**Background**

Clinics fit people who have lost the right hand and part of the forearm. These wearers need a powered below-elbow prosthesis: a five-finger hand on a forearm, worked by muscle signals picked up from the skin of the stump. We expect to supply 500 a year. Every stump is different. The reference wearer's ends 125 mm short of the wrist line.

**Goals**

- Each finger and the thumb close on their own, and the thumb works both beside the palm and opposite the fingers.
- Grip at the tip: 4.4 N for each finger, 10.8 N for the thumb.
- Open to closed within 1.2 s.
- A grip holds when the power is off.
- The hand can be set to any useful angle about the forearm, at least 150° each way, and stays there under load.
- 12 hours of wear on one charge.
- The wearer puts the arm on with one hand and wears no straps.

**Constraints**

- Carries 30 kg hanging from the curled fingers.
- Any one straight finger bears 5 kg at its tip, toward its back or sideways.
- A knock on the back of a finger must not break its drive.
- From wrist line to middle fingertip at most 200 mm; palm at most 95 mm wide without the thumb.
- Whole arm at most 1,050 g.
- Sweat inside and rain outside must not reach the forearm's electrics. No immersion.
- Surfaces on the skin meet ISO 10993-5 and -10.
- The wearer can cut the power with the other hand. No charger voltage may reach the skin sensors.
- Works cost at most 3,500 euros per arm, tooling included over three years.

# The design

**What five kilos does at a knuckle**

The fingers set the layout, so I start there. A finger needs two moving joints to close round a handle, but a second motor per finger costs money and mass. I couple the joints: a strut runs from a fixed point above the knuckle to a point under the middle joint and curls the outer section as the knuckle closes. On a straight middle finger the outer section turns about 2.3 times as fast as the knuckle, so the tip pad moves 134 mm per radian of knuckle. 5 kg at the tip therefore asks 49 N × 0.134 m = 6.6 N m of the drive.

A worm or bevel gear in the knuckle is the compact answer. At a radius of 6 mm, its teeth would see 1,100 N on a few millimetres of face width, which small teeth can't bear. A screw can. It pulls a rod on the palm side of the knuckle with a lever of 8.4 mm, so the same load becomes about 800 N along the screw. M3 x 0.6 has a core of about 4 mm², so that is 200 MPa in hardened 420 stainless with a yield of 850. The small pitch also locks itself, so a grip holds without current or a brake.

Motor, screw and rod don't fit in line. With the finger shut, the rod's rear end lies 52 mm behind the knuckle. Bearing block 6.5 and motor 28 make that 86.5 mm, and the little finger's knuckle stands only 84.5 mm from the wrist. I put the motor above the rod and join the two shafts by a 1:1 gear pair at the wrist end, 9 mm between centres. Everything sits in one milled 7075 base, 13 mm wide over its screw bosses, so four stand side by side at about 20 mm pitch. The screw's pull runs back to the knuckle within that base and never loads the palm.

The motor is a 10 mm coreless type, 2.8 mN m at stall, with a 20:1 head. Taking 0.77 for the head and 0.35 for screw and bush, stall gives 2π × 2.8 × 20 × 0.77 × 0.35 / 0.6, about 158 N. Half of that on 8.4 mm is 0.66 N m, or 4.8 N at the tip after the return spring. The straight finger is the worst place; closed, the tip gets more. The stroke of 12.5 mm in one second asks 25,000 rpm of a motor that runs free at 29,000.

A thrust ball bearing, 3 x 8 x 3.5, takes the pull. Its static rating of 930 N leaves little over 800 N, so I write the rating into the order. A bronze bush behind the screw's collar takes pushes. Against knocks, the drive link has a slot: a blow on the finger's back folds it 5 mm of slot ahead of the rod, and the torsion spring at the middle joint straightens it again. Once the slot is used up, the push goes through the screw into the bush; near the fist, the first section lands at 80° on shoulders on the base instead.

First and outer sections are curved, hollow and forked. Milling eight of them per hand would eat the cost aim, so they are investment-cast in A356, aged to T6, with only the pin holes reamed. Index, middle and ring share one outer section and pad; all five digits share screw, rod, gears, bush and bearing. The fingers' struts and links are 2 mm hard stainless strip, laser-cut, because they carry over 500 N in a narrow slot. Silicone pads are keyed and bonded on.

**A thumb that moves two ways**

The thumb must bend and also swing across the palm. A sixth motor for the swing adds cost, mass and another drive in a full palm. I let the wearer swing it by hand through 90° and hold it by friction. Disc springs press two washers on the swivel's hub with 810 N: 810 × 0.25 × 2 × 3.58 mm = 1.45 N m. 1.1 kg on the open thumb's pad asks 0.98.

The bending drive lies inside the thumb, with a 48:1 head for more force over a stroke of 5.3 mm. At the controller's limit of 1 A it pulls 287 N. A pair of struts couples tip and root. The lever is about 6.1 mm open and 5.0 closed, so closed is the worst end. There 10.8 N at the pad asks about 217 N, more than half of stall but inside the limit, and only until the screw holds.

**Palm, wrist and the 92 mm behind it**

A 7075 plate carries the four bases, and a 7075 heel joins it to the wrist and holds the thumb's axle. Two dowels take the shear between them. Round this go a moulded PA6-GF30 housing, a moulded PC-ABS back cover and a silicone skin. At 500 a year, with drafted shapes and snap grooves, moulds for the two plastic shells serve the cost aim better than printing and finishing each one. The skin buttons on without adhesive, so it folds back from the screws.

For the wrist I weigh a powered rotator. The spigot ends 28 mm behind the wrist line and the socket begins at 120. A 70 mm battery fills most of those 92 mm, so a rotator has no room. The hand turns by hand on a plain bearing instead. A wave spring of 450 N gives 450 × 0.1 × (15 + 20) mm = 1.58 N m; detent and seal bring it to about 2.0. 5 kg on the little finger, 34 mm off the axis, asks 1.67. A pin ends the turn at 175° each way, so the 48 mm loop of wrist leads can't wind up.

A pin lock at the stump's end would need length that the battery has taken, so the socket holds on by its brim, whose wings close in by 10 mm above the elbow. A 16 mm hole in its end lets a donning sock be pulled through. Socket and shell fit one wearer only, so both are sintered in PA12 from a scan, with no mould or plaster.  Four ribs seat its end, 67 mm from the brim's screws. With 5 kg on a fingertip they take 49 × 375 / 67, about 275 N.

Eight bought electrodes sit in O-ring seals, and a sponge cord closes the bay under the shell's rim. The power switch gives the pack either to the hand or to the charging socket, never both. Each motor has one plug-in lead; the thumb's crosses the swing 7 mm from its axis, so little slack is drawn in.

Each finger is built as a unit, then screwed to the plate from below. Trim, housing, heel and thumb follow; the board goes in and is plugged up with the back open; then cover and skin. The wrist's split collar and its detent finish the hand. The socket is screwed into the shell, and the hand is plugged in and screwed on last. Service loops let the hand be unplugged 60 mm off the shell.

**Against the brief**

- Separate digits, thumb in both positions: met.
- Finger grip 4.4 N: met by calculation, 4.8 N at the worst place at half of stall, and about 8 N at the 1 A limit. Thumb 10.8 N: met within the 1 A limit, not at half of stall.
- Closing time: met at light load, 1.0 s against 1.2; the thumb's motor also turns at about 25,000 rpm for it.
- Grip without power: met, the screws lock: their thread's slope of 0.07 is under a greased friction of 0.1.
- Wrist: 175° each way, met. Holding is met by calculation, 2.0 N m against 1.67, as long as the greased friction is 0.1. At 0.08 nothing is left over, so it must be measured before release.
- 12 hours: to be tested. At an estimated 0.15 A idle, 2.2 Ah lasts just under 15 hours without a single grip, and the charging diode ends the charge 0.2 V early. The charge for a day's grips has to be worked out, and the idle draw cut if it doesn't fit.
- Donning with one hand, no straps: to be tested.
- 30 kg: met in the finger drives if the fingers share it evenly. Then 74 N acts some 20 mm from each knuckle, so a link sees 74 × 20 / 6.9 = 214 N, well under 800. Whether the brim holds 294 N on a real elbow is to be tested.
- 5 kg on a finger: drive met, 800 N on the pad and 870 at the very tip, against 930. Sideways I estimate 170 MPa in the outer section's fork against a yield of 185. That is thin, so the fork's 1.25 mm sides need more metal, and it is to be tested. So is the wrist's split collar, which takes 49 N × 0.173 m = 8.5 N m of bending; the stress in its rib and two M2 screws has to be worked out first.
- Knocks: to be tested.
- Size: met, 179 mm long and about 84 mm wide over the grip ribs, against 200 and 95.
- Mass: met, 920 g estimated against 1,050.
- Sweat and rain: rain is not met yet, sweat is to be tested. The gap between shell and spigot and the seven shell screws still need seals against rain; the model has none there. The finger joints are open and will collect grit.
- Skin contact: to be tested.
- Power cut and charger isolation: met by the changeover switch.
- Cost: not costed yet, which must be done before tooling is ordered. Shared drives, castings, printed shells and two hand-set joints serve it.

One more weak spot is mine: 0.2 mm of washer wear drops the thumb's swing friction to about 1.0 N m, barely over the 0.98 it needs. The axle can be reset with a screwdriver; a wear test has to show how often.

design.py (build123d, millimetres) builds the pieces and their assembly, and ends with product, the parts list, where each made piece names the folder of its shop programs. Its other words: bodies: what moves as one, the first standing still; joins: how the copies of a body hold; joints: a tree, each at 0 in the pose drawn; stops: copies that meet at the end of a range; loops: pins that close a linkage; couples: gears, screws, belts and cables; followers: pushed along until they touch; springs: their two ends; cables: drawn only; order: each copy with the way it comes from, and how far; show: about six seconds of the product at work; stands: false if it is held, hung or bolted down; mounted: what a wall, door or bench holds; slings: cloth or cord fast to two bodies; bends: pressed aside as the other moves; carries: the load of its use; yearly: how many are made in a year; spec: the ratings, loads, sizes and flows of such a product; drives: what moves each axis; tools: tool points with their payload; tolerances: datums, sizes and fits that matter, by piece. Part 1 of 4:

FILE: design.py
"""Right below-elbow prosthesis: a five-motor hand with a passive wrist, on a forearm shell with an inner socket."""
import functools
import math
from bisect import bisect
from collections import namedtuple
from itertools import accumulate

from build123d import *


AXIS_HEIGHT = 45.5  # the wrist's axis above the floor

# A hole: mouth, way in, size, depth at full size, how it is finished ("drill", "flat", "ream", "tap" or "sink"), and the chamfer at its mouth.
Bore = namedtuple("Bore", "at along d depth how blind pitch lead", defaults=("drill", False, None, 0))
COARSE = {1.6: 0.35, 2: 0.4, 2.5: 0.45, 3: 0.5}
SINK_D = 4.5  # countersink for ISO 10642 M2
POINT_ANGLE = 140

# ---- Linear drive, shared by all five digits. X runs along the screw from the rear face of its block, Y toward the motor.
GEAR_MODULE, GEAR_TEETH, GEAR_WIDTH, GEAR_BACKLASH = 0.5, 18, 3, 0.05
GEAR_CENTRES = GEAR_MODULE * GEAR_TEETH
SHAFT_D, SHAFT_FLAT, GEAR_PLAY = 3, 1, 0.03  # D-shaft, 2.5 over its flat; the flat drives, and adhesive keeps the gear on
BUSH_THREAD, BUSH_PITCH, BUSH_LENGTH, BUSH_SLOT, BUSH_PLAY = 9, 0.5, 2, (1, 0.4), 0.03  # M9 x 0.5
END_PLAY, SCREW_COLLAR = 0.1, (6, 0.9)  # the screw's collar is shut in between the bush and the thrust bearing
THRUST_D, THRUST_WIDTH, THRUST_WASHER = 8, 3.5, 1  # thrust ball bearing 3 x 8 x 3.5 (F3-8M), which takes the screw's pull
THRUST_AT = BUSH_LENGTH + END_PLAY + SCREW_COLLAR[1]
BLOCK = THRUST_AT + THRUST_WIDTH
MOTOR_D, MOTOR_LENGTH, MOTOR_NECK, MOTOR_NOSE = 10, 28, (7.5, 1.6), (6, 3, 0.5)  # nose M6 x 0.5
SCREW_D, SCREW_PITCH, SCREW_END, SCREW_JOURNAL, GEAR_GAP = 3, 0.6, 30, 9, 0.3  # M3 x 0.6
SHAFT_END = GEAR_GAP + GEAR_WIDTH
GUIDE_D, ROD_PLAY, ROD_TAIL, ROD_NOSE, ROD_THREAD, ROD_SLOT = 6, 0.05, 29.5, 2.8, 19.5, (2.2, 6)
ROD_FLAT, ROD_FLAT_SPAN, ROD_STOP_AT = 2.1, (-24.5, -9), -33  # a pin across the base meets the flat's end 0.5 past open, and keeps the rod on its screw
PLATE = 2  # links and struts
PIN_D, PIVOT_D, CRANK_PIN_D, RUN = 2, 2.5, 3, 0.05  # RUN: play of what turns on a dowel
PRESS, LEAD_IN = 0.02, 0.25  # holes that hold a dowel are reamed so far under its size, and chamfered where it enters
EYE_R = 2.2

# ---- Fingers. X runs from the knuckle toward the tip, Y out of the finger's back, Z across.
FLEX, KNUCKLE_RANGE = 6, 78  # FLEX: how far the fingers stand closed
Finger = namedtuple("Finger", "station across height splay first outer")
FINGERS = {"index": Finger(88, 30.2, 8, 1, "medium", "long"), "middle": Finger(91.5, 10, 10, 0, "long", "long"),
           "ring": Finger(88, -10.5, 9.5, -2, "medium", "long"), "little": Finger(84.5, -30.5, 8, -3.5, "short", "short")}
FIRST_LENGTH = {"long": 39.5, "medium": 35, "short": 30.5}
OUTER_LENGTH = {"long": 48, "short": 33}
JOINT_DROP = -1.5
STRUT_ANCHOR, STRUT_EYE, CRANK = (4.4, 3.8), (3.3, -4.8), (6, -8)  # from knuckle, middle joint and knuckle
LINK_LENGTH, LINK_SLOT, LINK_EYES, LINK_WAIST = 16, 5, (2.1, 3), 1.5  # the slot lets a blow fold the finger
DRIVE_AT = (-63.5, -GEAR_CENTRES)
BASE_HALF, BASE_FOOT, BASE_DECK, BASE_RISER, NOSE_HALF, NOSE_R = 5, -14, -5.2, (-19, -14.5), 3.5, 3.4
BASE_SCREWS, BASE_SCREW_OFFSET, BASE_BOSS = (-47, -26), 4.8, (6.5, 7)
NOSE_SLOT = (2.3, 25, [(14.1, 0.8), (13.6, -3.7)])  # width, saw, and its centres for the strut's eye and for its shank in the fist
CHEEK_EDGE = ((-5, -2), (4, -11.3))  # the slanted rear edge of a first section's cheeks
KNUCKLE_STOP, SHOULDER_END = 80, -6.5  # at this angle that edge lands on a shoulder on each flank of the base, which takes a push on the fist
CHANNEL_HALF, WINDOW_END, LUG_R, LUG_HALF, JOINT_GAP = 3.7, 12.5, 3.3, 6, 3.4
LUG_UNDER, LUG_FLARE, FORK_PLAY = 2.1, (2, 5.5), 0.15  # the lugs' depth under the pin, and how far behind it they thicken into the flanks
KNUCKLE_HALF, FORK_ROOM = (7.05, 6.5), 11  # the cheeks at knuckle pin and crank pin; how far the channel is widened for the fork
CHEEK_SLOT, CHEEK_SLOT_WIDTH, FLOOR_WINDOW = [(8, -4.9), (11.7, -5), (15.5, -3.4)], 1.5, (1.5, 5, 4)  # the window: web behind it, length, width
FORK_HALF, FORK_R, SPRING_SLOT_HALF, STRUT_SLOT_HALF, BAND = 4.35, 3.1, 3.1, 1.2, (5.4, 7.2)
OUTER_NECK, NECK_END, NECK_CORNER = (-6.9, 2.7), 9.7, 2.4  # its round corners leave the pad's band 1.1 thick
PAD_NOTCH = (8.4, 3)  # end and width of the notch behind the strut
KEEL_HALF, KEEL_DEPTH, KEEL_FLOOR = 1.5, 1.6, -6.5
OUTER_ROWS = [(5.4, -9.2, 4.4, 6.5), (12, -8.9, 3.9, 6.1), (22, -8.2, 3, 5.7), (29, -8.9, 2.6, 5.8), (36, -11.4, -0.2, 5.6), (42, -13.8, -3.8, 5.2)]
PAD_LINE = [(BAND[1], -0.5), (9.5, -3.6), (14, -5.2), (20, -3.4), (24.5, -1.8), (30, -3.5), (38, -7.5), (50, -12)]
SPRING_WIRE, SPRING_R, SPRING_TURNS, SPRING_PITCH, SPRING_LEG, SPRING_PRELOAD = 0.6, 3.2, 8, 0.66, 10, 115
SPRING_DIP, SPRING_SLEEVE = 10, (5.3, 5.9)  # the slope of the outer leg's seat; the arbor inside the coils
STRUT_WAIST, STRUT_BOW = 1.3, (17, 5.5, -1.7)  # the shank bows under the spring: how far before its eye the bow starts and is deepest, and its depth
HEAD_D, HEAD_HEIGHT, HEAD_SOCKET, JOINT_SCREW = 3.6, 1.2, (1.5, 0.9), 1.6  # socket for an ISO 2936 key of 1.5

# ---- Thumb. X runs from its root toward the tip, Y out of its back, Z across.
SWING_AT, THUMB_STATION, THUMB_DIP, SWING_RANGE = (11, -15), 18, 10, 90
THUMB_RADIUS, THUMB_OFFSET, THUMB_OPEN, THUMB_RANGE = 23.5, -8, 31, 50
THUMB_JOINT, THUMB_EYE, THUMB_ANCHOR = (64, 3), (63, -6), (1.2, 6.2)
THUMB_DRIVE_AT, THUMB_LINK = (9.5, -5.2), 9.5
THUMB_HALF, THUMB_NOSE_HALF, CHEEK, THUMB_RISER = 5.2, 2.4, (5.5, 8), (54, 56.5)
THUMB_NOSE_R, TIP_SLOT_END, THUMB_STOP = 2.8, 3.6, 15  # a horn on the nose meets the end of the tip's slot at this angle, 0.3 of the rod past open
HOOD_GAP, HOOD_WALL = 0.4, 0.8  # a hood over the pinion keeps the motor's lead and the boot off its teeth
THUMB_STRUT, THUMB_STRUT_BOW, THUMB_STRUT_HALF = 1.5, (38, 2.6), 1.9
SLEEVE_SCREW, SLEEVE_PAD_HALF, SLEEVE_WALL = (39, -3.1), 8.1, 1.2
SLEEVE_ROWS = [(29, -11, 11, 9.9), (38, -10.9, 10.9, 9.8), (49, -10.6, 10.4, 9.6), (56, -10.8, 10.9, 9.7)]
BOOT_ROWS = [(0, -13.5, 13.5, 12), (10, -14, 13, 12), (22, -13, 12, 11.4), (33, -12, 12, 11)]
BOOT_HEEL, BOOT_WALL = 13, 1.2
BOOT_BEAD, BOOT_BEAD_DEPTH = (30.5, 32), 0.5  # a bead in the boot's mouth lies in a groove round the sleeve
TIP_ROWS = [(59, -8.2, 8.6, 7.4), (66, -9, 8, 7.6), (74, -9.2, 6.2, 7.6), (82, -7.6, 4.6, 7), (88, -5.8, 3.8, 5.8)]
TIP_END, TIP_KEEL = 94.5, (74, 86)
TIP_PAD_LINE = [(69.5, -7.5), (71.5, -3), (76, -0.8), (84, -1.4), (91, -1.2), (98, 0)]
HUB, AXLE_D, AXLE_THREAD, AXLE_PITCH = (-6.5, 4.5), 4, 6, 0.75
ROOT_WIRE, ROOT_R, ROOT_TURNS, ROOT_PITCH, ROOT_LEG, ROOT_PRELOAD = 0.9, 4, 5, 1, 4.5, 64  # the spring round the root's pin
ROOT_STOP, ROOT_SLEEVE, ROOT_SLOT = (4.8, -4.2), (6.7, 6.1), (6.4, 6.8)  # the pin that it presses, its arbor, and the swivel's slot: width, and depth under the root

# ---- Palm. X is the station from the wrist toward the fingers, Y runs toward the thumb, Z out of the back.
# station, little-finger side, thumb side, palm, back, fullness of back and palm, widest line, height of the knuckle ridges
PALM_ROWS = [(0, -23.4, 23.4, -23.4, 23.4, 2, 2, 0, 0), (4, -24.5, 27, -22.8, 23.5, 2.05, 2.15, 1.5, 0), (8, -28, 31.5, -22, 23.6, 2.2, 2.5, 3.5, 0),
             (13, -32.5, 35.5, -21, 23.7, 2.35, 3, 5.5, 0), (20, -36.7, 38, -19.5, 23.8, 2.5, 3.8, 6.5, 0), (34, -39.7, 40, -17.2, 23.7, 2.7, 4.5, 6.5, 0),
             (50, -41, 40.7, -14.7, 23.3, 3, 5.3, 5, 0), (66, -41.5, 41, -12.7, 22.6, 3.5, 6, 2.5, 0.1), (80, -41.5, 41, -12.2, 21.8, 4.2, 6, 2.5, 0.6),
             (100, -40.6, 40.6, -12, 19.9, 4.7, 6, 2.5, 1.1)]
RIDGE_PITCH, RIDGE_AT, DRAFT = 20.5, 10, 1.5
COVER_WALL, GLOVE_WALL, HOUSING_WALL, GLUE_LINE = 1.6, 1.2, 1.4, 0.05
SKIRT_END, SKIRT_WALL, SKIRT_FADE = 67, 3, ((56, 76), (14, 30))  # where the skirt leaves it the cover is thicker, and thins out over these stations at flanks and back
BEAD_SPAN, BEAD_HEIGHT, BEAD_DEPTH = (15, 54), 2, 0.7  # a bead along each flank of the glove lies in a groove of the skirt, on the housing's rim
STUDS, STUD_D, STUD_HEAD = [(38, 11), (52, 8.7)], 2, (2.6, 1.5)  # on each flank, over the bead, they button the glove to the skirt
WELL_PLUG = (5.1, 3)  # two plugs on the glove's palm stick in the wells of the cover's front screws
COVER_LINE = [(12, 30), (12.8, 22.5), (15.5, 17.8), (22, 15.6), (38, 15), (50, 12.6), (58, 8), (66, 4.3), (73, 3), (82, 2.8), (95, 2.8), (110, 2.8)]  # the cover's edge from the side
COVER_FRONT = [(83, -46), (85, -39), (87.5, -31), (88, -22), (91.3, -12), (91.5, -1), (94, 9), (92.5, 16), (90.5, 22), (91.5, 30), (90, 39), (88, 46)]
TRIM_WIDTH, TRIM_WALL, TRIM_FLANGE = 1.6, 2.8, 5  # the flange lies under the cover's edge
TRIM_POSTS, TRIM_POST, TRIM_SCREWS = [(88.5, 20.2), (89, -0.2), (86, -20.5)], (5, 4.6), (81, 88.5)  # one post on each tongue of the palm plate
CROWN, CROWN_RISE, CROWN_BEHIND = (10, 4.5), 0.4, 7  # an oval crown on the cover behind each knuckle
BUTTON_AT, BUTTON, BEZEL = 67.5, (9.7, 6.7), 1.8
LIGHT_AT, LIGHT_WINDOW = 74.5, (3.4, 1.2, 0.7)  # the button's skin is thinned over the status light: length, width and depth
MODE_SWITCH = 1.9  # height of the 3 N switch under the button
GLOVE_FRONT = [(57, -46), (62.5, -15), (64.5, 10), (64, 46)]
HOUSING_FRONT = [(63, -46), (68, -15), (70, 10), (67.5, 46)]
HOUSING_RAIL, THUMB_NOTCH = (-0.5, 84), (37, -0.5, -6)
DRIVER_NOTCH = (53, 4.4)  # end and width of the way for a screwdriver to the swivel's axle
GUARD, GUARD_WALL = (19.6, 18.2, 31.5, 13), 1.7  # its station, its inner and outer edge, its top
LEAD_GRIP, LEAD_NOTCH = (15.5, 20.5, -1), 1  # where the thumb's lead is pinched in the guard's spur
RIB_R, RIB_PITCH, RIB_FIRST, RIB_SLANT = 1.05, 3.9, 57.5, 8
RIB_ENDS = [33, 33, 7, -2, -8, -12, -15, -18, -20, -22]
FOLD_AT, FOLD_TILT, FOLD_WALL, FOLD_LAP = (20, 17, -14), 45, 0.7, 3  # the bellows' axis runs along the swivel's arm
# Its sections, by degrees from the thumb's outer side toward the fingers: (radius, depth) of the lip on the glove, of root and crest of three folds, and of the lip on the boot.
FOLDS = {0: [(18, 9.5), (16, 6.5), (15.5, 12.5), (13, 4.5), (12.5, 11), (8, 2.5), (8, 6), (10, 11)],
         30: [(19, 11.5), (16.5, 6.5), (16, 13.5), (12.5, 4.5), (12, 9), (7, 4.5), (7.5, 7), (11.5, 11.5)],
         60: [(19, 10.5), (16.5, 6), (16, 10.5), (12, 3.5), (11.5, 7), (7, 4.5), (8, 7), (11.5, 10)],
         90: [(18, 3.5), (15.5, 2.5), (17.5, 7), (14, 5.5), (16, 9.5), (11.5, 6.5), (12.5, 9), (10, 11)],
         120: [(20.5, -6.5), (18.5, -4), (21, -2.5), (16.5, 1.5), (19, 5), (14.5, 9), (17, 13.5), (12, 15.5)],
         150: [(20, -11.5), (18.5, -9), (21, -7.5), (16, -2), (19, 2), (14, 8), (17, 13.5), (12, 18)],
         180: [(20, -12), (18.5, -9), (20.5, -7.5), (16, -2.5), (19, 1.5), (14, 8), (17, 13.5), (12, 18)],
         210: [(19, -6), (17.5, -3), (20, -2), (15.5, 1), (19, 4.5), (14.5, 8.5), (17.5, 14), (12, 19.5)],
         240: [(16.5, 1.5), (15, 3.5), (18.5, 4), (14, 6), (17.5, 8.5), (14, 11.5), (17.5, 15), (13, 21)],
         270: [(15.5, 3), (13, 5), (17.5, 5.5), (12, 7.5), (17.5, 9.5), (11.5, 10), (17, 13), (14, 16)],
         300: [(16, 4), (13, 3.5), (16.5, 7), (10.5, 4.5), (17.5, 10.5), (9.5, 7.5), (11.5, 10), (13, 13.5)],
         330: [(17, 7), (14.5, 5), (16, 9), (10.5, 5), (15, 12), (6, 5.5), (7.5, 8.5), (11, 11.5)]}
PLATE_UNDER, PLATE_TOP, PLATE_REAR, PLATE_HALF = -8.5, -4.8, 5.5, 32
POSTS, POST_D, POST_BORE = [(53, 20.2), (50, -19), (17.5, -14)], 6.8, 4.4
HEEL_D, HEEL_BACK, HEEL_DISC, HEEL_END, HEEL_BEAM, HEEL_LUG_R = 42.6, 0.5, 4.5, 33.5, (-10, -13.5), 4.6
HEEL_SCREWS, HOUSING_SCREWS = [(10.5, -6.5), (10.5, 0.5), (27, 0.5)], [(45, 0), (63, 0)]
HEEL_DOWELS, HEEL_DOWEL = [(18.5, -6.5), (8.4, 12.5)], (2.5, 6)  # they locate the plate and take its shear
MOTOR_SOCKETS = {"index": 75.5, "middle": 65.5, "ring": 63.5, "little": 73.5}  # stations along the board's edges
THUMB_SOCKET = 12.5  # across the board's rear edge
BOARD_Z, BOARD_THICK, BOARD_SPAN, BOARD_HALF = 15.8, 1, (14, 82), 25

# ---- Wrist. Z runs from the hand toward the elbow, X out of the back of the hand.
COLLAR_D, COLLAR_HEIGHT, COLLAR_BEVEL, SPIGOT_D, SPIGOT_HEIGHT = 53, 13, 5.5, 47, 15
COLLAR_STEP = (52, 1.1)  # a narrow band at the forearm's end, flush with the shell
COLLAR_BORE, COLLAR_LIP, ROTOR_FLANGE, PILOT_D, SPIGOT_ROOM, SPIGOT_FLOOR = 42, (38, 2), 5, 34, 39.5, 15.5
WRIST_RANGE, STOP_R, WRIST_PLAY = 175, 19, 0.06
KEY_ANGLE, KEY_OFFSET, KEY_Z, KEY_SEAT, KEY_LENGTH = 40, 22.7, 9.3, 6.5, 12  # two tangential screws clamp the collar's halves on the spigot
COLLAR_SLIT, COLLAR_RIB, RIB_PLAY = 0.4, (39.6, 1.5), 0.04  # the rib, by its bore and width, lies in a groove of the spigot and carries the hand
DETENT_ANGLE, DETENT_BLOCK, DETENT_FLOOR, DETENT_PROUD = 70, (10, 5.5), 24, 1
DETENT_SLOT = (7, 3.4)  # lets the collar's half slide off past the spring
FLUTES, FLUTE_R, FLUTE_FROM, BALL_D, ROTOR_END = 18, 17.8, 8.2, 3, 10.5
SEAL_GROOVE, ROTOR_ROOM, ROTOR_FLOOR, REGISTER, CABLE_BORE, ROTOR_PCD = (31.5, 5.4, 2), 28, 3.5, (13, 1.5), 10, 19
WRIST_SCREW_Z, ROLL = 21, 30  # ROLL: the forearm is turned so far against the hand
WRIST_BOARD_D, WRIST_BOARD_SCREWS, WRIST_BOARD_HOLE = 38.5, 16, 2.2
POWER_SOCKET, ELECTRODE_SOCKET, ANTENNA_SOCKET = (0, -13.5), (-10.4, -2), (0, 15)  # on the signal board
BUNDLE_D, TIE_AT, TIE_STRAP, TIE_HOLE = 3, (7.6, 6.6), (1.8, 0.8), 2.1  # the wrist's five leads, and the tie that holds them under the signal board

# ---- Forearm. X runs toward the elbow, Y toward the back of the elbow, Z to its outer side.
ARM_ROWS = [(COLLAR_HEIGHT, -26, 26, -26, 26), (23, -26.2, 26.2, -26.2, 26.2), (35, -28.5, 28, -27.5, 27.5), (55, -34.5, 30.5, -30, 31), (85, -42, 31.5, -33, 35),
            (110, -49, 32, -35, 38), (145, -52, 32, -36, 41), (168, -54.5, 31, -36, 43), (184, -51.5, 30.5, -35, 42.5), (199, -46, 30, -35, 42), (222, -49.5, 30, -35, 43.3),
            (240, -55.5, 29.5, -35, 43.6), (260, -60.5, 28, -35, 44), (283, -65.5, 23, -34, 45), (305, -70, 15, -31, 46), (335, -80, 6, -29, 47)]
SHELL_WALL, SOCKET_WALL, SHELL_BORE = 2.4, 3, 47.3
SOCKET_ROWS = [(142, -28, 19, -20, 27), (155, -32, 23, -24, 31), (186, -35, 21.5, -25, 32), (203, -40.5, 22.5, -30, 37), (218, -44.5, 23.5, -31.5, 39.5),
               (240, -52, 22.5, -31.5, 39.8), (260, -57, 21, -31, 40.2), (280, -61.5, 19, -29.5, 41), (303, -66, 13, -22.5, 38), (335, -76, 10, -27, 45)]  # the wings close in by 10 above the epicondyles
SOCKET_DOME = 22
# trim lines: degrees from the outer side toward the crook of the elbow, and distance from the wrist
SHELL_TRIM = [(-120, 268), (-90, 272), (-64, 280), (-47, 284), (-35, 279), (-24, 269), (-19, 255), (-13, 239), (-2, 225), (19, 216), (40, 213), (65, 213),
              (92, 219), (116, 230), (134, 250), (152, 268), (180, 274), (210, 270)]
SOCKET_TRIM = [(-127, 292), (-95, 284), (-68, 286), (-58, 297), (-59, 309), (-51, 317), (-35, 316), (-20, 309), (-6, 298), (0, 286), (-2, 275), (-8, 261), (-11, 247), (-3, 234), (18, 223), (51, 219), (80, 223),
               (102, 239), (109, 260), (116, 282), (119, 300), (122, 312), (132, 317), (154, 314), (179, 313), (203, 311)]
TRIM_REACH = (-12, 8)  # the trimming cut runs from so far inside a wall to so far outside
BRIM_ROLL = 1.8  # the socket's edge is rolled to this radius all round
BRIM_CORD, BRIM_SQUEEZE, BRIM_SEAL_BACK = 2.5, 0.8, 3.2  # the sponge cord between socket and shell, so far inside the shell's rim
BRIM_GROOVE, BRIM_RIDGE, BRIM_PLAY = 3, 5.2, 0.55  # widths of its groove and of the ridge that carries it, which ends so far under the shell
VENT_D, VENT_TILT, VENT_LAND, VENT_WALL = 16, 55, 23.5, 2  # the pull-through hole in the socket's end: bore, slant, its land's distance from the dome's centre, and the tube's wall
VENT_GASKET, VENT_GAP = (17, 23, 3), 2  # bore, outside and free height, and the gap that it is squeezed into
BRIM_SCREWS = [(33, 201), (148, 204), (-130, 202)]
CRADLE, CRADLE_RIB, CRADLE_HOOP, CRADLE_PLAY = (128, 141), 4, (3, 5), 0.25  # four ribs in the shell seat the socket's end cup, and a hoop ties them
SWITCH_AT, SWITCH_KEY, SWITCH_BODY, SWITCH_WALL = (-50, 243), (5, 2.8), (13, 11.5, 6.4), 1.8
SWITCH_HUMP = [(-36, 14.5), (-23, 17.8), (-10, 19.6), (0, 20), (9, 19.6), (19, 17.4), (27, 14)]  # the swelling over the switch: half heights along it
GUARD_AT, GUARD_SLEEVE = (82, 161), (5, 20)  # fuse and diode in the charging lead
PORT_AT, PORT_D, PORT_MOUTH, PORT_FLANGE = (82, 193.5), 8, 5, (10, 1.2)
ELECTRODES, ELECTRODE_AT, ELECTRODE, ELECTRODE_EARS = 8, 170, (27, 16, 7), 17
ELECTRODE_LAND, ELECTRODE_SEAL, ELECTRODE_GROOVE = 3.5, (25, 1.5), (1.1, -1.5, 0.6)  # the O-ring by bore and cord; its groove's floor from the electrode, and its walls
SPLICE, SPLICE_AT = (5, 14), 135  # the sleeve over the electrode leads' splices
ANTENNA, ANTENNA_AT = (20, 7, 0.5), (180, 58)
BATTERY, BATTERY_AT = (70, 35, 18), (44, -3, 1)


# ======================================================================== helpers
def turned(point, degrees, about=(0, 0)):
    c, s, x, y = math.cos(math.radians(degrees)), math.sin(math.radians(degrees)), point[0] - about[0], point[1] - about[1]
    return about[0] + x * c - y * s, about[1] + x * s + y * c


def plus(a, b):
    return tuple(p + q for p, q in zip(a, b))


def heading(a, b):
    return math.degrees(math.atan2(b[1] - a[1], b[0] - a[0]))


def meeting(a, ra, b, rb, side):
    """The point ra from a and rb from b, left (1) or right (-1) of the way from a to b."""
    d = math.dist(a, b)
    along = (ra * ra - rb * rb + d * d) / (2 * d)
    return plus(a, turned((along, side * math.sqrt(ra * ra - along * along)), heading(a, b)))


def outline(*corners):
    """A flat face through corners (x, y), or (x, y, radius) where they are rounded."""
    with BuildSketch() as sketch:
        area = sum(a[0] * b[1] - b[0] * a[1] for a, b in zip(corners, corners[1:] + corners[:1]))
        Polygon(*[c[:2] for c in corners][::1 if area > 0 else -1], align=None)
        for x, y, radius in [c for c in corners if len(c) == 3]:
            fillet(sketch.vertices().sort_by_distance((x, y, 0))[0], radius)
    return sketch.sketch


def bar(a, ra, b, rb):
    """Two round eyes and the web between them."""
    lean = math.degrees(math.acos((ra - rb) / math.dist(a, b)))
    rim = lambda centre, r, angle: plus(centre, turned((r, 0), heading(a, b) + angle))
    with BuildSketch() as sketch:
        with BuildLine():
            ThreePointArc(rim(a, ra, lean), rim(a, ra, 180), rim(a, ra, -lean))
            Line(rim(a, ra, -lean), rim(b, rb, -lean))
            ThreePointArc(rim(b, rb, -lean), rim(b, rb, 0), rim(b, rb, lean))
            Line(rim(b, rb, lean), rim(a, ra, lean))
        make_face()
    return sketch.sketch


def curved(points, *corners):
    """A flat face bounded by a spline through points and straight lines through corners."""
    with BuildSketch() as sketch:
        with BuildLine():
            Spline(*points)
            Polyline(points[-1], *corners, points[0])
        make_face()
    return sketch.sketch


def prism(sketch, start, end, plane=Plane.XY):
    """A sketch on a plane, drawn out from start to end along that plane's normal."""
    return Compound([Solid.extrude(plane.offset(start) * face, plane.z_dir * (end - start)) for face in sketch.faces()])


def spun(*corners):
    """A body of revolution about Z through corners (radius, z)."""
    return Solid.revolve(Plane.XZ * outline(*corners).face(), 360, Axis.Z)


def box(x, y, z):
    return Solid.make_box(x[1] - x[0], y[1] - y[0], z[1] - z[0], Plane((x[0], y[0], z[0])))


def core_size(hole):
    """A tapped hole's drill, and its depth."""
    pitch = hole.pitch or COARSE[hole.d]
    return hole.d - pitch, hole.depth + 3 * pitch


def drill(holes):
    """Sinks holes into the part that is being built. Blind ones end in the drill's point."""
    for hole in holes:
        r, deep = hole.d / 2, hole.depth
        corners = [(0, 0), (r, 0), (r, deep)]
        if hole.how == "sink":
            corners = [(0, 0), (SINK_D / 2, 0), (r, SINK_D / 2 - r), (r, deep)]
        if hole.lead:
            corners = [(0, -1), (r + hole.lead + 1, -1), (r, hole.lead), (r, deep)]
        if hole.blind and hole.how == "tap":
            r, deep = core_size(hole)[0] / 2, core_size(hole)[1]
            corners += [(r, hole.depth), (r, deep)]
        point = r / math.tan(math.radians(POINT_ANGLE / 2)) if hole.blind and hole.how != "flat" else 0
        add(Plane(hole.at, z_dir=hole.along) * spun(*corners, (0, deep + point)), mode=Mode.SUBTRACT)


def cross_hole(at, d, half, how="ream"):
    return Bore((*at, half), (0, 0, -1), d, 2 * half, how)


def dowel_hole(at, along, d, depth, blind=False):
    return Bore(at, along, d - PRESS, depth, "ream", blind, lead=LEAD_IN)


def even(rows, count):
    """Rows at even steps, on curves that pass through the given ones and never overshoot them."""
    steps = [math.hypot(b[0] - a[0], max(abs(v - u) for u, v in zip(a[1:5], b[1:5]))) for a, b in zip(rows, rows[1:])]
    rates = [[(v - u) / h for u, v in zip(a, b)] for a, b, h in zip(rows, rows[1:], steps)]
    slopes = [rates[0], *([2 * p * q / (p + q) if p * q > 0 else 0 for p, q in zip(a, b)] for a, b in zip(rates, rates[1:])), rates[-1]]
    out = []
    for i in range(count):
        s, k = i * sum(steps) / (count - 1), 0
        while k < len(steps) - 1 and s > steps[k]:
            s, k = s - steps[k], k + 1
        t, h = s / steps[k], steps[k]
        out.append(tuple((1 + 2 * t) * (1 - t) ** 2 * a + t * (1 - t) ** 2 * h * p + t * t * (3 - 2 * t) * b + t * t * (t - 1) * h * q
                         for a, b, p, q in zip(rows[k], rows[k + 1], slopes[k], slopes[k + 1])))
    return out


@functools.cache
def fine_rows(rows):
    return even(rows, 200)


def row_at(rows, x):
    fine = fine_rows(tuple(rows))
    k = min(max(bisect([r[0] for r in fine], x), 1), len(fine) - 1)
    t = (x - fine[k - 1][0]) / (fine[k][0] - fine[k - 1][0])
    return tuple(a + t * (b - a) for a, b in zip(fine[k - 1], fine[k]))


def inset(rows, wall):
    """The rows of the surface that lies one wall further in."""
    near = [(rows[max(k - 1, 0)], rows[min(k + 1, len(rows) - 1)]) for k in range(len(rows))]
    return [(r[0], *(r[i] + wall * math.hypot(1, (b[i] - a[i]) / (b[0] - a[0])) * (1 if i % 2 else -1) for i in range(1, 5)), *r[5:]) for r, (a, b) in zip(rows, near)]


def dome(row, depth, drop=0):
    """Rows that close a limb over depth beyond row, sinking by drop on the way."""
    x, y0, y1, z0, z1 = row
    y, z, out = (y0 + y1) / 2, (z0 + z1) / 2, []
    for f in (0.97, 0.9, 0.8, 0.65, 0.5, 0.35, 0.22, 0.12):
        far = math.sqrt(1 - f * f)
        out.append((x + depth * far, y + (y0 - y) * f + drop * far, y + (y1 - y) * f + drop * far, z + (z0 - z) * f, z + (z1 - z) * f))
    return out


def level(rows):
    """Rows (x, y0, y1, half width) of a limb that is the same on both sides of Z = 0."""
    return [(x, y0, y1, -half, half) for x, y0, y1, half in rows]


def limb(rows, n=2.0, count=22):
    """A smooth solid along X through rows (x, y0, y1, z0, z1). n: 2 an ellipse, 3 a full section."""
    turns = [math.radians(45 + 15 * k) for k in range(24)]
    unit = [(math.cos(t) / (r := (abs(math.cos(t)) ** n + abs(math.sin(t)) ** n) ** (1 / n)), math.sin(t) / r) for t in turns]
    return Solid.make_loft([Wire([Edge.make_spline([Vector(x, (y0 + y1 + a * (y1 - y0)) / 2, (z0 + z1 + b * (z1 - z0)) / 2) for a, b in unit],
                                                   periodic=True, parameters=list(range(25)))]) for x, y0, y1, z0, z1 in even(rows, count)])


def largest(shape):
    return max(shape.solids(), key=lambda s: s.volume)


SIDE, END = Plane.XZ, Plane.YZ  # a sketch on SIDE is drawn out along -Y, one on END along +X


# ======================================================================== linear drive
def d_section(play=0.0):
    with BuildSketch() as sketch:
        Circle((SHAFT_D + play) / 2)
        with Locations((SHAFT_FLAT + play / 2, 0)):
            Rectangle(SHAFT_D, SHAFT_D, align=(Align.MIN, Align.CENTER), mode=Mode.SUBTRACT)
    return sketch.sketch


def make_gear():
    pitch_r, pressure = GEAR_CENTRES / 2, math.radians(20)
    base_r, root_r, tip_r = pitch_r * math.cos(pressure), pitch_r - 1.25 * GEAR_MODULE, pitch_r + GEAR_MODULE
    involute = lambda r: math.tan(a := math.acos(min(base_r / r, 1))) - a
    half = lambda r: math.degrees((math.pi * GEAR_MODULE / 2 - GEAR_BACKLASH) / GEAR_CENTRES + involute(pitch_r) - involute(r))
    radii, step = [base_r + (tip_r - base_r) * k / 3 for k in range(4)], 360 / GEAR_TEETH
    with BuildPart() as gear:
        with BuildSketch():
            with BuildLine():
                for k in range(GEAR_TEETH):
                    flank = lambda side, tooth=k: [turned((r, 0), tooth * step + side * half(r)) for r in [root_r, *radii]]
                    for side in (-1, 1):
                        Line(*flank(side)[:2])
                        Spline(*flank(side)[1:])
                    ThreePointArc(flank(-1)[-1], turned((tip_r, 0), k * step), flank(1)[-1])
                    ThreePointArc(flank(1)[0], turned((root_r, 0), (k + 0.5) * step), flank(-1, k + 1)[0])
            make_face()
            add(d_section(GEAR_PLAY), mode=Mode.SUBTRACT)
        extrude(amount=GEAR_WIDTH)
    return gear.part


def make_motor():
    """Coreless motor with planetary head and encoder; Z = 0 is the rear face of the block that it screws into."""
    with BuildPart() as motor:
        add(spun((SHAFT_D / 2 + 0.03, BLOCK - MOTOR_NOSE[1]), (MOTOR_NOSE[0] / 2, BLOCK - MOTOR_NOSE[1]), (MOTOR_NOSE[0] / 2, BLOCK), (MOTOR_NECK[0] / 2, BLOCK),
                 (MOTOR_NECK[0] / 2, BLOCK + MOTOR_NECK[1]), (MOTOR_D / 2, BLOCK + MOTOR_NECK[1]), (MOTOR_D / 2, BLOCK + MOTOR_LENGTH - 0.4),
                 (MOTOR_D / 2 - 0.4, BLOCK + MOTOR_LENGTH), (0, BLOCK + MOTOR_LENGTH), (0, BLOCK + 5.05), (SHAFT_D / 2 + 0.03, BLOCK + 5.05)))
    return motor.part


def make_motor_shaft():
    with BuildPart() as shaft:
        with Locations((0, 0, -GEAR_GAP)):
            Cylinder(SHAFT_D / 2, GEAR_GAP + BLOCK + 5, align=(Align.CENTER, Align.CENTER, Align.MIN))
        add(prism(d_section(), -SHAFT_END, -GEAR_GAP))
    return shaft.part


JOURNAL_R = (SHAFT_D - BUSH_PLAY) / 2
LEAD_SCREW = [(0, -SHAFT_END), (JOURNAL_R - 0.2, -SHAFT_END), (JOURNAL_R, 0.2 - SHAFT_END), (JOURNAL_R, THRUST_AT - SCREW_COLLAR[1]), (SCREW_COLLAR[0] / 2, THRUST_AT - SCREW_COLLAR[1]),
              (SCREW_COLLAR[0] / 2, THRUST_AT), (SCREW_D / 2, THRUST_AT), (SCREW_D / 2, SCREW_END - 0.35), (SCREW_D / 2 - 0.35, SCREW_END), (0, SCREW_END)]


def make_lead_screw():
    with BuildPart() as screw:
        add(spun(*LEAD_SCREW))
        add(box((SHAFT_FLAT, SHAFT_D), (-SHAFT_D, SHAFT_D), (-SHAFT_END, -GEAR_GAP)), mode=Mode.SUBTRACT)
    return screw.part


BUSH = [(SHAFT_D / 2, 0), (BUSH_THREAD / 2, 0), (BUSH_THREAD / 2, BUSH_LENGTH - 0.25), (BUSH_THREAD / 2 - 0.25, BUSH_LENGTH), (SHAFT_D / 2, BUSH_LENGTH)]


def make_screw_bush():
    """Screwed in behind the lead screw's collar, it takes the screw's push and the gears' side force; it is backed off a fifth of a turn for end play, and thread-locker keeps it there."""
    with BuildPart() as bush:
        add(spun(*BUSH))
        add(box((-BUSH_THREAD, BUSH_THREAD), (-BUSH_SLOT[0] / 2, BUSH_SLOT[0] / 2), (0, BUSH_SLOT[1])), mode=Mode.SUBTRACT)
    return bush.part


ROD_R = (GUIDE_D - ROD_PLAY) / 2
ROD = [(0, -ROD_TAIL), (ROD_R - 0.4, -ROD_TAIL), (ROD_R, 0.4 - ROD_TAIL), (ROD_R, ROD_NOSE - 0.4), (ROD_R - 0.4, ROD_NOSE), (0, ROD_NOSE)]
ROD_HOLES = [Bore((0, 0, -ROD_TAIL), (0, 0, 1), SCREW_D, ROD_THREAD, "tap", True, SCREW_PITCH), dowel_hole((0, ROD_R, 0), (0, -1, 0), PIN_D, 2 * ROD_R)]


def make_push_rod():
    """The lead screw's nut; its origin is the link's pin."""
    with BuildPart() as rod:
        add(spun(*ROD))
        add(box((-GUIDE_D, GUIDE_D), (-ROD_SLOT[0] / 2, ROD_SLOT[0] / 2), (ROD_NOSE - ROD_SLOT[1], ROD_NOSE)), mode=Mode.SUBTRACT)
        add(box((-GUIDE_D, -ROD_FLAT), (-GUIDE_D, GUIDE_D), ROD_FLAT_SPAN), mode=Mode.SUBTRACT)
        drill(ROD_HOLES)
    return rod.part


def drive_holes(at, guide_end):
    """Rod guide, bearing pocket, bush thread and motor thread of a drive whose screw leaves the block's rear face at at."""
    return [Bore((*at, 0), (1, 0, 0), GUIDE_D, guide_end - at[0], "ream"), Bore((*at, 0), (1, 0, 0), THRUST_D + 0.1, BLOCK, "flat", True),
            Bore((*at, 0), (1, 0, 0), BUSH_THREAD, BUSH_LENGTH + 0.8, "tap", True, BUSH_PITCH),
            Bore((at[0], at[1] + GEAR_CENTRES, 0), (1, 0, 0), MOTOR_NOSE[0], BLOCK, "tap", False, MOTOR_NOSE[2])]


def pivot_profile(grip):
    """A pivot's outline: its origin is under the domed head, and its end stands 0.1 proud of the joint."""
    r, end = (PIVOT_D - 0.04) / 2, -grip - 0.1
    return [(0, end), (r - 0.1, end), (r, end + 0.3), (r, 0), (HEAD_D / 2, 0), (HEAD_D / 2, 0.4), (HEAD_D / 2 - 0.5, HEAD_HEIGHT - 0.25), (0.6, HEAD_HEIGHT), (0, HEAD_HEIGHT)]


def pivot_thread(grip):
    return Bore((0, 0, -grip - 0.1), (0, 0, 1), JOINT_SCREW, 3.8, "tap", True)


def make_pivot(grip):
    """A hexagon key in the head holds it while its screw is tightened."""
    with BuildPart() as pivot:
        add(spun(*pivot_profile(grip)))
        with BuildSketch(Plane.XY.offset(HEAD_HEIGHT)):
            RegularPolygon(HEAD_SOCKET[0] / 2 + 0.02, 6, major_radius=False)
        extrude(amount=-HEAD_SOCKET[1], mode=Mode.SUBTRACT)
        drill([pivot_thread(grip), Bore((0, 0, HEAD_HEIGHT), (0, 0, -1), *HEAD_SOCKET, blind=True)])
    return pivot.part


PIVOT_GRIP = {"joint": 2 * LUG_HALF, "strut": 2 * FORK_HALF, "thumb": 2 * (THUMB_HALF + 0.1 + THUMB_STRUT) + 0.1}


# ======================================================================== fingers
ROD_STOP = (ROD_STOP_AT, DRIVE_AT[1] - ROD_FLAT - 0.1 - PIN_D / 2)
BASE_HOLES = [cross_hole((0, 0), PIVOT_D + RUN, NOSE_HALF), dowel_hole((*STRUT_ANCHOR, NOSE_HALF), (0, 0, -1), PIN_D, 2 * NOSE_HALF), *drive_holes(DRIVE_AT, BASE_RISER[1]),
              dowel_hole((*ROD_STOP, BASE_HALF), (0, 0, -1), PIN_D, 2 * BASE_HALF),
              *[Bore((x, BASE_FOOT, side * BASE_SCREW_OFFSET), (0, 1, 0), 2, BASE_DECK - BASE_FOOT, "tap") for x in BASE_SCREWS for side in (-1, 1)]]


def base_blank():
    rear, (riser, front), top, throat = DRIVE_AT[0], BASE_RISER, MOTOR_NOSE[0] / 2 + 1.2, -3.8
    stop = [turned(end, -KNUCKLE_STOP) for end in CHEEK_EDGE]
    with BuildPart() as base:
        with BuildSketch():
            add(outline((rear, BASE_FOOT), (front, BASE_FOOT), (front, throat, 1.6), (0, -NOSE_R), (2, 0), (STRUT_ANCHOR[0], STRUT_ANCHOR[1] + EYE_R), (-4, 4.5), (riser, 4.5, 2),
                        (riser, BASE_DECK, 1.6), (rear + BLOCK, BASE_DECK, 1.6), (rear + BLOCK, top), (rear, top)))
            add(bar((0, 0), NOSE_R, STRUT_ANCHOR, EYE_R))
        extrude(amount=BASE_HALF, both=True)
        for side in (-1, 1):
            flank = sorted((side * NOSE_HALF, side * 10))
            add(box((SHOULDER_END, WINDOW_END), (throat - 2, 10), flank), mode=Mode.SUBTRACT)
            add(prism(outline(*stop, (0, throat - 2)), *flank), mode=Mode.SUBTRACT)
        for x in BASE_SCREWS:
            add(box((x - BASE_BOSS[1] / 2, x + BASE_BOSS[1] / 2), (BASE_FOOT, BASE_DECK), (-BASE_BOSS[0], BASE_BOSS[0])))
    return base.part


def make_finger_base():
    """Carries one finger's motor, screw and rod, and ends in its knuckle."""
    with BuildPart() as base:
        add(base_blank())
        with Locations(*NOSE_SLOT[2]):
            Cylinder(NOSE_SLOT[1] / 2, NOSE_SLOT[0], mode=Mode.SUBTRACT)
        drill(BASE_HOLES)
    return base.part


def middle_joint(size):
    return FIRST_LENGTH[size], JOINT_DROP


def first_holes(size):
    return [*[dowel_hole((*at, half), (0, 0, -1), d, 2 * half + 1) for at, d, half in zip(((0, 0), CRANK), (PIVOT_D, CRANK_PIN_D), KNUCKLE_HALF)], cross_hole(middle_joint(size), PIVOT_D, LUG_HALF)]


def first_channel(size):
    """The way through a first section for knuckle, link, strut and spring."""
    end, roof = FIRST_LENGTH[size], JOINT_DROP + SPRING_R + SPRING_WIRE / 2
    step, half = end - FORK_ROOM, FORK_HALF + FORK_PLAY
    with BuildPart() as channel:
        add(prism(outline((-25, -20), (WINDOW_END, -20), (WINDOW_END, -9.6), (step, -8.8), (step, roof), (WINDOW_END, 4.4), (WINDOW_END, 20), (-25, 20)), -CHANNEL_HALF, CHANNEL_HALF))
        add(prism(outline((-8.8, -half), (roof, -half, 1.5), (roof, half, 1.5), (-8.8, half)), step, end - JOINT_GAP, END))
        add(box((end - JOINT_GAP, end + 20), (-8.8, roof + 1.5), (-half, half)))
    return channel.part


def first_window(size):
    """The rectangular window on the palm's side; the little finger has room for a short one only."""
    web, length, width = FLOOR_WINDOW
    return box((WINDOW_END + web, min(WINDOW_END + web + length, FIRST_LENGTH[size] - 14.5)), (-30, -8.5), (-width / 2, width / 2))


@functools.cache
def first_solid(size):
    """A first section's outside, before its channel."""
    end, drop = middle_joint(size)
    skin = limb(level([(-7, -9, 6, 4.3), (-3.5, -10.1, 6.1, 6.2), (0, -11, 6.2, 7.1), (7, -12, 6.3, 7.1), (14, -12, 5.9, 6.7), (0.7 * end, -11, 4.3, 6.3), (end, -10.5, 3.7, 7.1)]), 3.1)
    shoulder, top, under = end - JOINT_GAP, drop + LUG_R - 0.1, drop - LUG_UNDER
    flank = [(end - LUG_FLARE[1], LUG_HALF + 1.6), (end - LUG_FLARE[0], LUG_HALF), (end + 5, LUG_HALF), (end + 5, 10), (end - LUG_FLARE[1], 10)]
    with BuildPart() as section:
        add(skin)
        add(prism(outline((3, 9), (-5, 2.2, 4), (*CHEEK_EDGE[0], 4), (*CHEEK_EDGE[1], 3), (10, -13), (end - 17, -13), (end - 11, drop - 6.5, 8), (end - 5.6, under, 3), (end - 0.5, under), (end - 0.5, top),
                          (shoulder, top, 1), (shoulder, top + 1.4), (shoulder - 2, top + 2.6), (shoulder - 2, 9)), -10, 10), mode=Mode.INTERSECT)
        add(box((end - LUG_FLARE[1], end), (under, top - 0.6), (-LUG_HALF, LUG_HALF)))
        with Locations((end, drop)):
            Cylinder(LUG_R, 2 * LUG_HALF)
        for side in (-1, 1):
            add(prism(outline(*[(x, side * z) for x, z in flank]), -15, 15, SIDE), mode=Mode.SUBTRACT)
        with BuildSketch():
            SlotArc(Edge.make_three_point_arc(*CHEEK_SLOT), CHEEK_SLOT_WIDTH)
        extrude(amount=10, both=True, mode=Mode.SUBTRACT)
    return section.part


@functools.cache
def first_casting(size):
    with BuildPart() as section:
        add(first_solid(size))
        add(first_channel(size), mode=Mode.SUBTRACT)
        add(first_window(size), mode=Mode.SUBTRACT)
    return section.part


def make_first_section(size):
    """5 kg sideways on the fingertip gives 110 MPa in the lug that takes it, and 155 in the corner under the roof, against a yield of 185."""
    with BuildPart() as section:
        add(first_casting(size))
        drill(first_holes(size))
    return section.part


def shortened(size, x, *heights):
    """A place on the long outer section, moved to where it lies on one of this size."""
    keep = BAND[1] + 5
    share = (OUTER_LENGTH[size] - keep) / (OUTER_LENGTH["long"] - keep)
    sag = (1 - share) * max(x - 26, 0) * 0.3
    return (min(x, keep) + max(x - keep, 0) * share, *(y + sag for y in heights))


@functools.cache
def outer_skin(size):
    rows = level([(*shortened(size, x, y0, y1), half) for x, y0, y1, half in OUTER_ROWS])
    depth = OUTER_LENGTH[size] - rows[-1][0]
    return limb(rows + dome(rows[-1], depth, -0.4 * depth), 2.4, 26)


def pad_line(size, lower=0.0):
    return [shortened(size, x, y - lower) for x, y in PAD_LINE]


def outer_back(size):
    """All that lies on the metal's side of the pad's edge."""
    return prism(curved(pad_line(size), (60, 15), (BAND[1], 15)), -15, 15)


def outer_keel(size):
    """The rib that keys the pad."""
    line = pad_line(size)
    return prism(outline((NECK_END - 0.5, 0), (NECK_END - 0.5, KEEL_FLOOR), (line[5][0], KEEL_FLOOR), (line[6][0], line[6][1] - KEEL_DEPTH), (line[6][0], line[6][1] + 1.5), (line[5][0], 0)), -KEEL_HALF, KEEL_HALF)


def pad_neck():
    """The outer section's neck, round which the pad closes in a band."""
    with BuildSketch() as neck:
        with Locations((sum(OUTER_NECK) / 2, 0)):
            RectangleRounded(OUTER_NECK[1] - OUTER_NECK[0], 2 * FORK_HALF, NECK_CORNER)
    return prism(neck.sketch, -10, NECK_END, END)


def outer_fork():
    with BuildPart() as fork:
        add(pad_neck())
        split(bisect_by=END.offset(STRUT_EYE[0]))
        with BuildSketch():
            add(bar((0, 0), FORK_R, STRUT_EYE, 2.5))
            add(outline((0, 0), STRUT_EYE, (BAND[0], STRUT_EYE[1]), (BAND[0], OUTER_NECK[1]), turned((0, FORK_R), -5)))
            with Locations((BAND[0], 0)):
                Rectangle(5, 20, align=(Align.MIN, Align.CENTER), mode=Mode.SUBTRACT)
        extrude(amount=FORK_HALF, both=True)
    return fork.part


def outer_slots():
    """Room for the spring and its leg, and for the strut's eye."""
    dip = math.radians(SPRING_DIP)
    roof = [(x, (SPRING_R + SPRING_WIRE / 2) / math.cos(dip) - x * math.tan(dip)) for x in (BAND[1] + 0.1, SPRING_LEG + 1.2)]
    return [prism(outline((-20, 8), (roof[0][0], 8), *roof, (roof[1][0], 0.2), (3.8, 0.2), (3.8, -3.8, 3.7), (-20, -3.8)), -SPRING_SLOT_HALF, SPRING_SLOT_HALF),
            box((-20, STRUT_EYE[0] + EYE_R + 0.9), (-12, STRUT_EYE[1] + EYE_R + 0.6), (-STRUT_SLOT_HALF, STRUT_SLOT_HALF))]


OUTER_HOLES = [cross_hole((0, 0), PIVOT_D, FORK_HALF), cross_hole(STRUT_EYE, PIVOT_D, FORK_HALF)]


@functools.cache
def outer_solid(size):
    with BuildPart() as section:
        add(outer_skin(size))
        add(outer_back(size), mode=Mode.INTERSECT)
        add([outer_keel(size), outer_fork()])
    return section.part


def make_outer_section(size):
    with BuildPart() as section:
        add(outer_solid(size))
        for slot in outer_slots():
            add(slot, mode=Mode.SUBTRACT)
        drill(OUTER_HOLES)
    return section.part


def pad_core():
    """The way through the pad's band, with the notch on the palm's side."""
    with BuildPart() as core:
        add(pad_neck())
        add(box((-10, PAD_NOTCH[0]), (-12, 0), (-PAD_NOTCH[1] / 2, PAD_NOTCH[1] / 2)))
    return core.part


def make_finger_pad(size):
    with BuildPart() as pad:
        add(outer_skin(size))
        for room in (outer_back(size), outer_keel(size), pad_core()):
            add(room, mode=Mode.SUBTRACT)
    return pad.part


def strut_length(size):
    return math.dist(STRUT_ANCHOR, plus(middle_joint(size), STRUT_EYE))


def strut_holes(size):
    return [cross_hole((0, 0), PIN_D + RUN, PLATE / 2), cross_hole((strut_length(size), 0), PIVOT_D, PLATE / 2)]

def make_strut(size):
    length = strut_length(size)
    shank = [(0, 0), (length - STRUT_BOW[0], 0, 8), (length - STRUT_BOW[1], STRUT_BOW[2], 8), (length, -0.5)]
    with BuildPart() as strut:
        with BuildSketch() as blank:
            with Locations((0, 0), (length, 0)):
                Circle(EYE_R)
            add(outline(*[(x, y - side * STRUT_WAIST, *bend) for side in (1, -1) for x, y, *bend in shank[::side]]))
            fillet([v for v in blank.vertices() if min(abs(math.hypot(v.X - x, v.Y) - EYE_R) for x in (0, length)) < 0.01 and v.X < length], 1.5)
        extrude(amount=PLATE / 2, both=True)
        drill(strut_holes(size))
    return strut.part


LINK_HOLES = [cross_hole((0, 0), PIN_D + RUN, PLATE / 2)]


def make_drive_link():
    """Pulls the finger shut. A blow on the finger's back slides the pin along the slot, and the spring brings it back."""
    with BuildPart() as link:
        with BuildSketch() as blank:
            Circle(LINK_EYES[0])
            Rectangle(LINK_LENGTH, 2 * LINK_WAIST, align=(Align.MIN, Align.CENTER))
            with Locations((LINK_LENGTH - LINK_SLOT / 2, 0)):
                SlotCenterToCenter(LINK_SLOT, 2 * LINK_EYES[1])
                fillet([v for v in blank.vertices() if abs(abs(v.Y) - LINK_WAIST) < 0.01], 1.5)
                SlotCenterToCenter(LINK_SLOT, CRANK_PIN_D + 0.2, mode=Mode.SUBTRACT)
        extrude(amount=PLATE / 2, both=True)
        drill(LINK_HOLES)
    return link.part


def finger_pose(size, flex):
    """Middle joint, its bend, strut's eye, crank pin and rod pin, with the knuckle closed by flex."""
    joint, crank = turned(middle_joint(size), -flex), turned(CRANK, -flex)
    eye = meeting(STRUT_ANCHOR, strut_length(size), joint, math.hypot(*STRUT_EYE), -1)
    rod = (crank[0] - math.sqrt(LINK_LENGTH ** 2 - (crank[1] - DRIVE_AT[1]) ** 2), DRIVE_AT[1])
    return joint, heading((0, 0), STRUT_EYE) - heading(joint, eye) - flex, eye, crank, rod


SPRING_BEND = 8.5 + SPRING_DIP  # between the legs, as the fingers stand
SPRING_HALF = SPRING_TURNS * SPRING_PITCH / 2
SPRING_TIPS = [(-SPRING_LEG, SPRING_R, -SPRING_HALF), (*turned((SPRING_LEG, SPRING_R), -SPRING_BEND), SPRING_HALF)]


def make_return_spring():
    """A torsion spring on the middle joint's pivot; its legs press under the backs of both sections.

    It gives 13.5 N mm straight, 1.5 times what the finger's weight asks, and 23.5 N mm shut: 680 to 1190 MPa inside the coils, 0.8 of the Goodman limit of 2100 MPa wire. The coils stand clear of each other."""
    with BuildPart() as spring:
        Cylinder(SPRING_R + SPRING_WIRE / 2, 2 * SPRING_HALF + SPRING_WIRE)
        Cylinder(SPRING_R - SPRING_WIRE / 2, 2 * SPRING_HALF + SPRING_WIRE, mode=Mode.SUBTRACT)
        for tip, way in zip(SPRING_TIPS, ((1, 0, 0), (*turned((-1, 0), -SPRING_BEND), 0))):
            add(Solid.make_cylinder(SPRING_WIRE / 2 - 0.01, SPRING_LEG, Plane(tip, z_dir=way)))
    return spring.part


def make_spring_sleeve():
    """Keeps the return spring's coils centred on the pivot."""
    return make_ring(PIVOT_D, *SPRING_SLEEVE)


# ======================================================================== thumb
THUMB_MOTOR_Y = THUMB_DRIVE_AT[1] + GEAR_CENTRES
HOOD_UNDER = THUMB_MOTOR_Y + GEAR_MODULE * (GEAR_TEETH + 2) / 2 + HOOD_GAP
THUMB_FOOT, THUMB_DECK = THUMB_DRIVE_AT[1] - 5, THUMB_DRIVE_AT[1] + 3.8
CHEEK_KNEE = (7, THUMB_DRIVE_AT[1])
THUMB_WAIST = 4  # half the guide's width inside the sleeve
THUMB_BODY_HOLES = [dowel_hole((0, 0, -CHEEK[1]), (0, 0, 1), PIVOT_D, 2 * CHEEK[1]), cross_hole(THUMB_JOINT, PIVOT_D, THUMB_NOSE_HALF), *drive_holes(THUMB_DRIVE_AT, THUMB_RISER[1]),
                    *[Bore((*SLEEVE_SCREW, side * SLEEVE_PAD_HALF), (0, 0, -side), JOINT_SCREW, 3.6, "tap", True) for side in (-1, 1)],
                    dowel_hole((*ROOT_STOP, -CHEEK[1]), (0, 0, 1), PIN_D, 2 * CHEEK[1])]


def thumb_blank():
    rear, (riser, front), top = THUMB_DRIVE_AT[0], THUMB_RISER, THUMB_MOTOR_Y + MOTOR_D / 2
    x, y = SLEEVE_SCREW
    horn = [plus(THUMB_JOINT, turned((TIP_SLOT_END, up), THUMB_STOP)) for up in (2, 3.6)]
    hood = [(rear, HOOD_UNDER + HOOD_WALL, 5), (rear - SHAFT_END, HOOD_UNDER + HOOD_WALL, 0.5), (rear - SHAFT_END, HOOD_UNDER), (rear, HOOD_UNDER)]
    with BuildPart() as body:
        with BuildSketch():
            add(outline((rear, THUMB_FOOT), (SLEEVE_ROWS[0][0] - 4, THUMB_FOOT), (SLEEVE_ROWS[0][0] - 1, THUMB_FOOT + 1.2), (front, THUMB_FOOT + 1.2), (front, 0.2, 1.6), (THUMB_JOINT[0], 0.2),
                        plus(THUMB_JOINT, (THUMB_NOSE_R, 0)), *horn, (front, 8), (riser, 8), (riser, THUMB_DECK, 1.6), (rear + BLOCK, THUMB_DECK, 1.6), (rear + BLOCK, top), *hood))
            with Locations(THUMB_JOINT):
                Circle(THUMB_NOSE_R)
        extrude(amount=THUMB_HALF, both=True)
        for side in (-1, 1):
            add(box((SLEEVE_ROWS[0][0] - 4, front), (-12, 12), sorted((side * THUMB_WAIST, side * 10))), mode=Mode.SUBTRACT)
            add(box((front, TIP_END), (-12, 12), sorted((side * THUMB_NOSE_HALF, side * 10))), mode=Mode.SUBTRACT)
        with BuildSketch() as cheek:
            add(bar((0, 0), 3, CHEEK_KNEE, 2.6))
            add(outline(plus(CHEEK_KNEE, (0, -2.6)), (rear + 7, CHEEK_KNEE[1] - 2.6, 1), (rear + 7, THUMB_DECK, 1), (rear - 6, THUMB_DECK)))
            fillet(cheek.vertices().sort_by_distance((CHEEK_KNEE[0] - 1, THUMB_DECK, 0))[0], 4.1)
        extrude(amount=CHEEK[1], both=True)
        add(box((-5, rear), (-12, HOOD_UNDER), (-CHEEK[0], CHEEK[0])), mode=Mode.SUBTRACT)
        add(prism(outline((x - 5, THUMB_DECK, 0.5), (x - 5, y - 1.8, 1), (x + 3, y - 1.8, 1), (x + 3, THUMB_DECK, 0.5)), -SLEEVE_PAD_HALF, SLEEVE_PAD_HALF))
    return body.part


def make_thumb_body():
    """Carries the thumb's motor, screw and rod between its root and its joint."""
    with BuildPart() as body:
        add(thumb_blank())
        drill(THUMB_BODY_HOLES)
    return body.part


SLEEVE_HOLES = [Bore((*SLEEVE_SCREW, side * 10), (0, 0, -side), 1.8, 3, "drill") for side in (-1, 1)]
SLEEVE_SEAT = 9.2  # floor of the screws' dimples


def sleeve_core():
    """The sleeve's inside, with a flat land on each side for the body's pads."""
    (x0, y0, y1, half), x1 = SLEEVE_ROWS[2], SLEEVE_ROWS[-1][0]
    with BuildPart() as core:
        with BuildSketch(END.offset(SLEEVE_ROWS[0][0] - 20)):
            RectangleRounded(y1 - y0 - 2 * SLEEVE_WALL, 2 * SLEEVE_PAD_HALF + 0.1, 4.6)
        extrude(amount=x1 - SLEEVE_ROWS[0][0] + 40)
    return core.part


def sleeve_mouth(less=0.0):
    """The sleeve's first section, made smaller all round and drawn out straight."""
    x, y0, y1, half = SLEEVE_ROWS[0]
    return limb(level([(x + along, y0 + less, y1 - less, half - less) for along in (-0.2, 5, 20)]), 3.4, 4)


def boot_bead():
    with BuildPart() as bead:
        add(box(BOOT_BEAD, (-15, 15), (-15, 15)))
        add(sleeve_mouth(BOOT_BEAD_DEPTH), mode=Mode.SUBTRACT)
    return bead.part


@functools.cache
def sleeve_solid():
    with BuildPart() as sleeve:
        add(limb(level(SLEEVE_ROWS), 3.4, 8))
        add(boot_bead(), mode=Mode.SUBTRACT)
        for side in (-1, 1):
            add(Solid.make_cylinder(1.9, 3, Plane((*SLEEVE_SCREW, side * SLEEVE_SEAT), z_dir=(0, 0, side))), mode=Mode.SUBTRACT)
    return sleeve.part


def make_thumb_sleeve():
    with BuildPart() as sleeve:
        add(sleeve_solid())
        add(sleeve_core(), mode=Mode.SUBTRACT)
        drill(SLEEVE_HOLES)
    return sleeve.part


@functools.cache
def boot_skin(wall=0.0):
    rows = inset(level(BOOT_ROWS), wall)
    if wall:
        rows = rows[:-1] + [(SLEEVE_ROWS[0][0] - 2, *inset(level(BOOT_ROWS), wall + 0.3)[-1][1:]), (SLEEVE_ROWS[0][0] + 1, *inset(level(BOOT_ROWS), wall + 1)[-1][1:])]
    return limb(dome(rows[0], wall - BOOT_HEEL)[::-1] + rows, 3, 24)


def boot_mouth():
    """Where the swivel enters the boot."""
    return prism(outline(*[(*turned(p, -THUMB_OPEN), 3) for p in ((-22, -25), (12, -25), (12, -3), (-7.5, -3), (-22, -14))]), -8.6, 15)


def boot_seat():
    with BuildPart() as seat:
        add(sleeve_mouth())
        add(boot_bead(), mode=Mode.SUBTRACT)
    return seat.part


def make_thumb_boot():
    with BuildPart() as boot:
        add(boot_skin())
        for room in (boot_skin(BOOT_WALL), boot_seat(), boot_mouth()):
            add(room, mode=Mode.SUBTRACT)
    return boot.part


@functools.cache
def tip_skin():
    rows = level(TIP_ROWS)
    return limb(rows + dome(rows[-1], TIP_END - rows[-1][0], 0.6), 2.6, 24)


def tip_pad_side():
    return prism(curved(TIP_PAD_LINE, (TIP_PAD_LINE[-1][0], -15), (TIP_PAD_LINE[0][0], -15)), -15, 15)


def tip_keel():
    return prism(outline((TIP_KEEL[0], 0), (TIP_KEEL[0], -5, 1), (TIP_KEEL[1], -3.6, 1), (TIP_KEEL[1], 0)), -KEEL_HALF, KEEL_HALF)
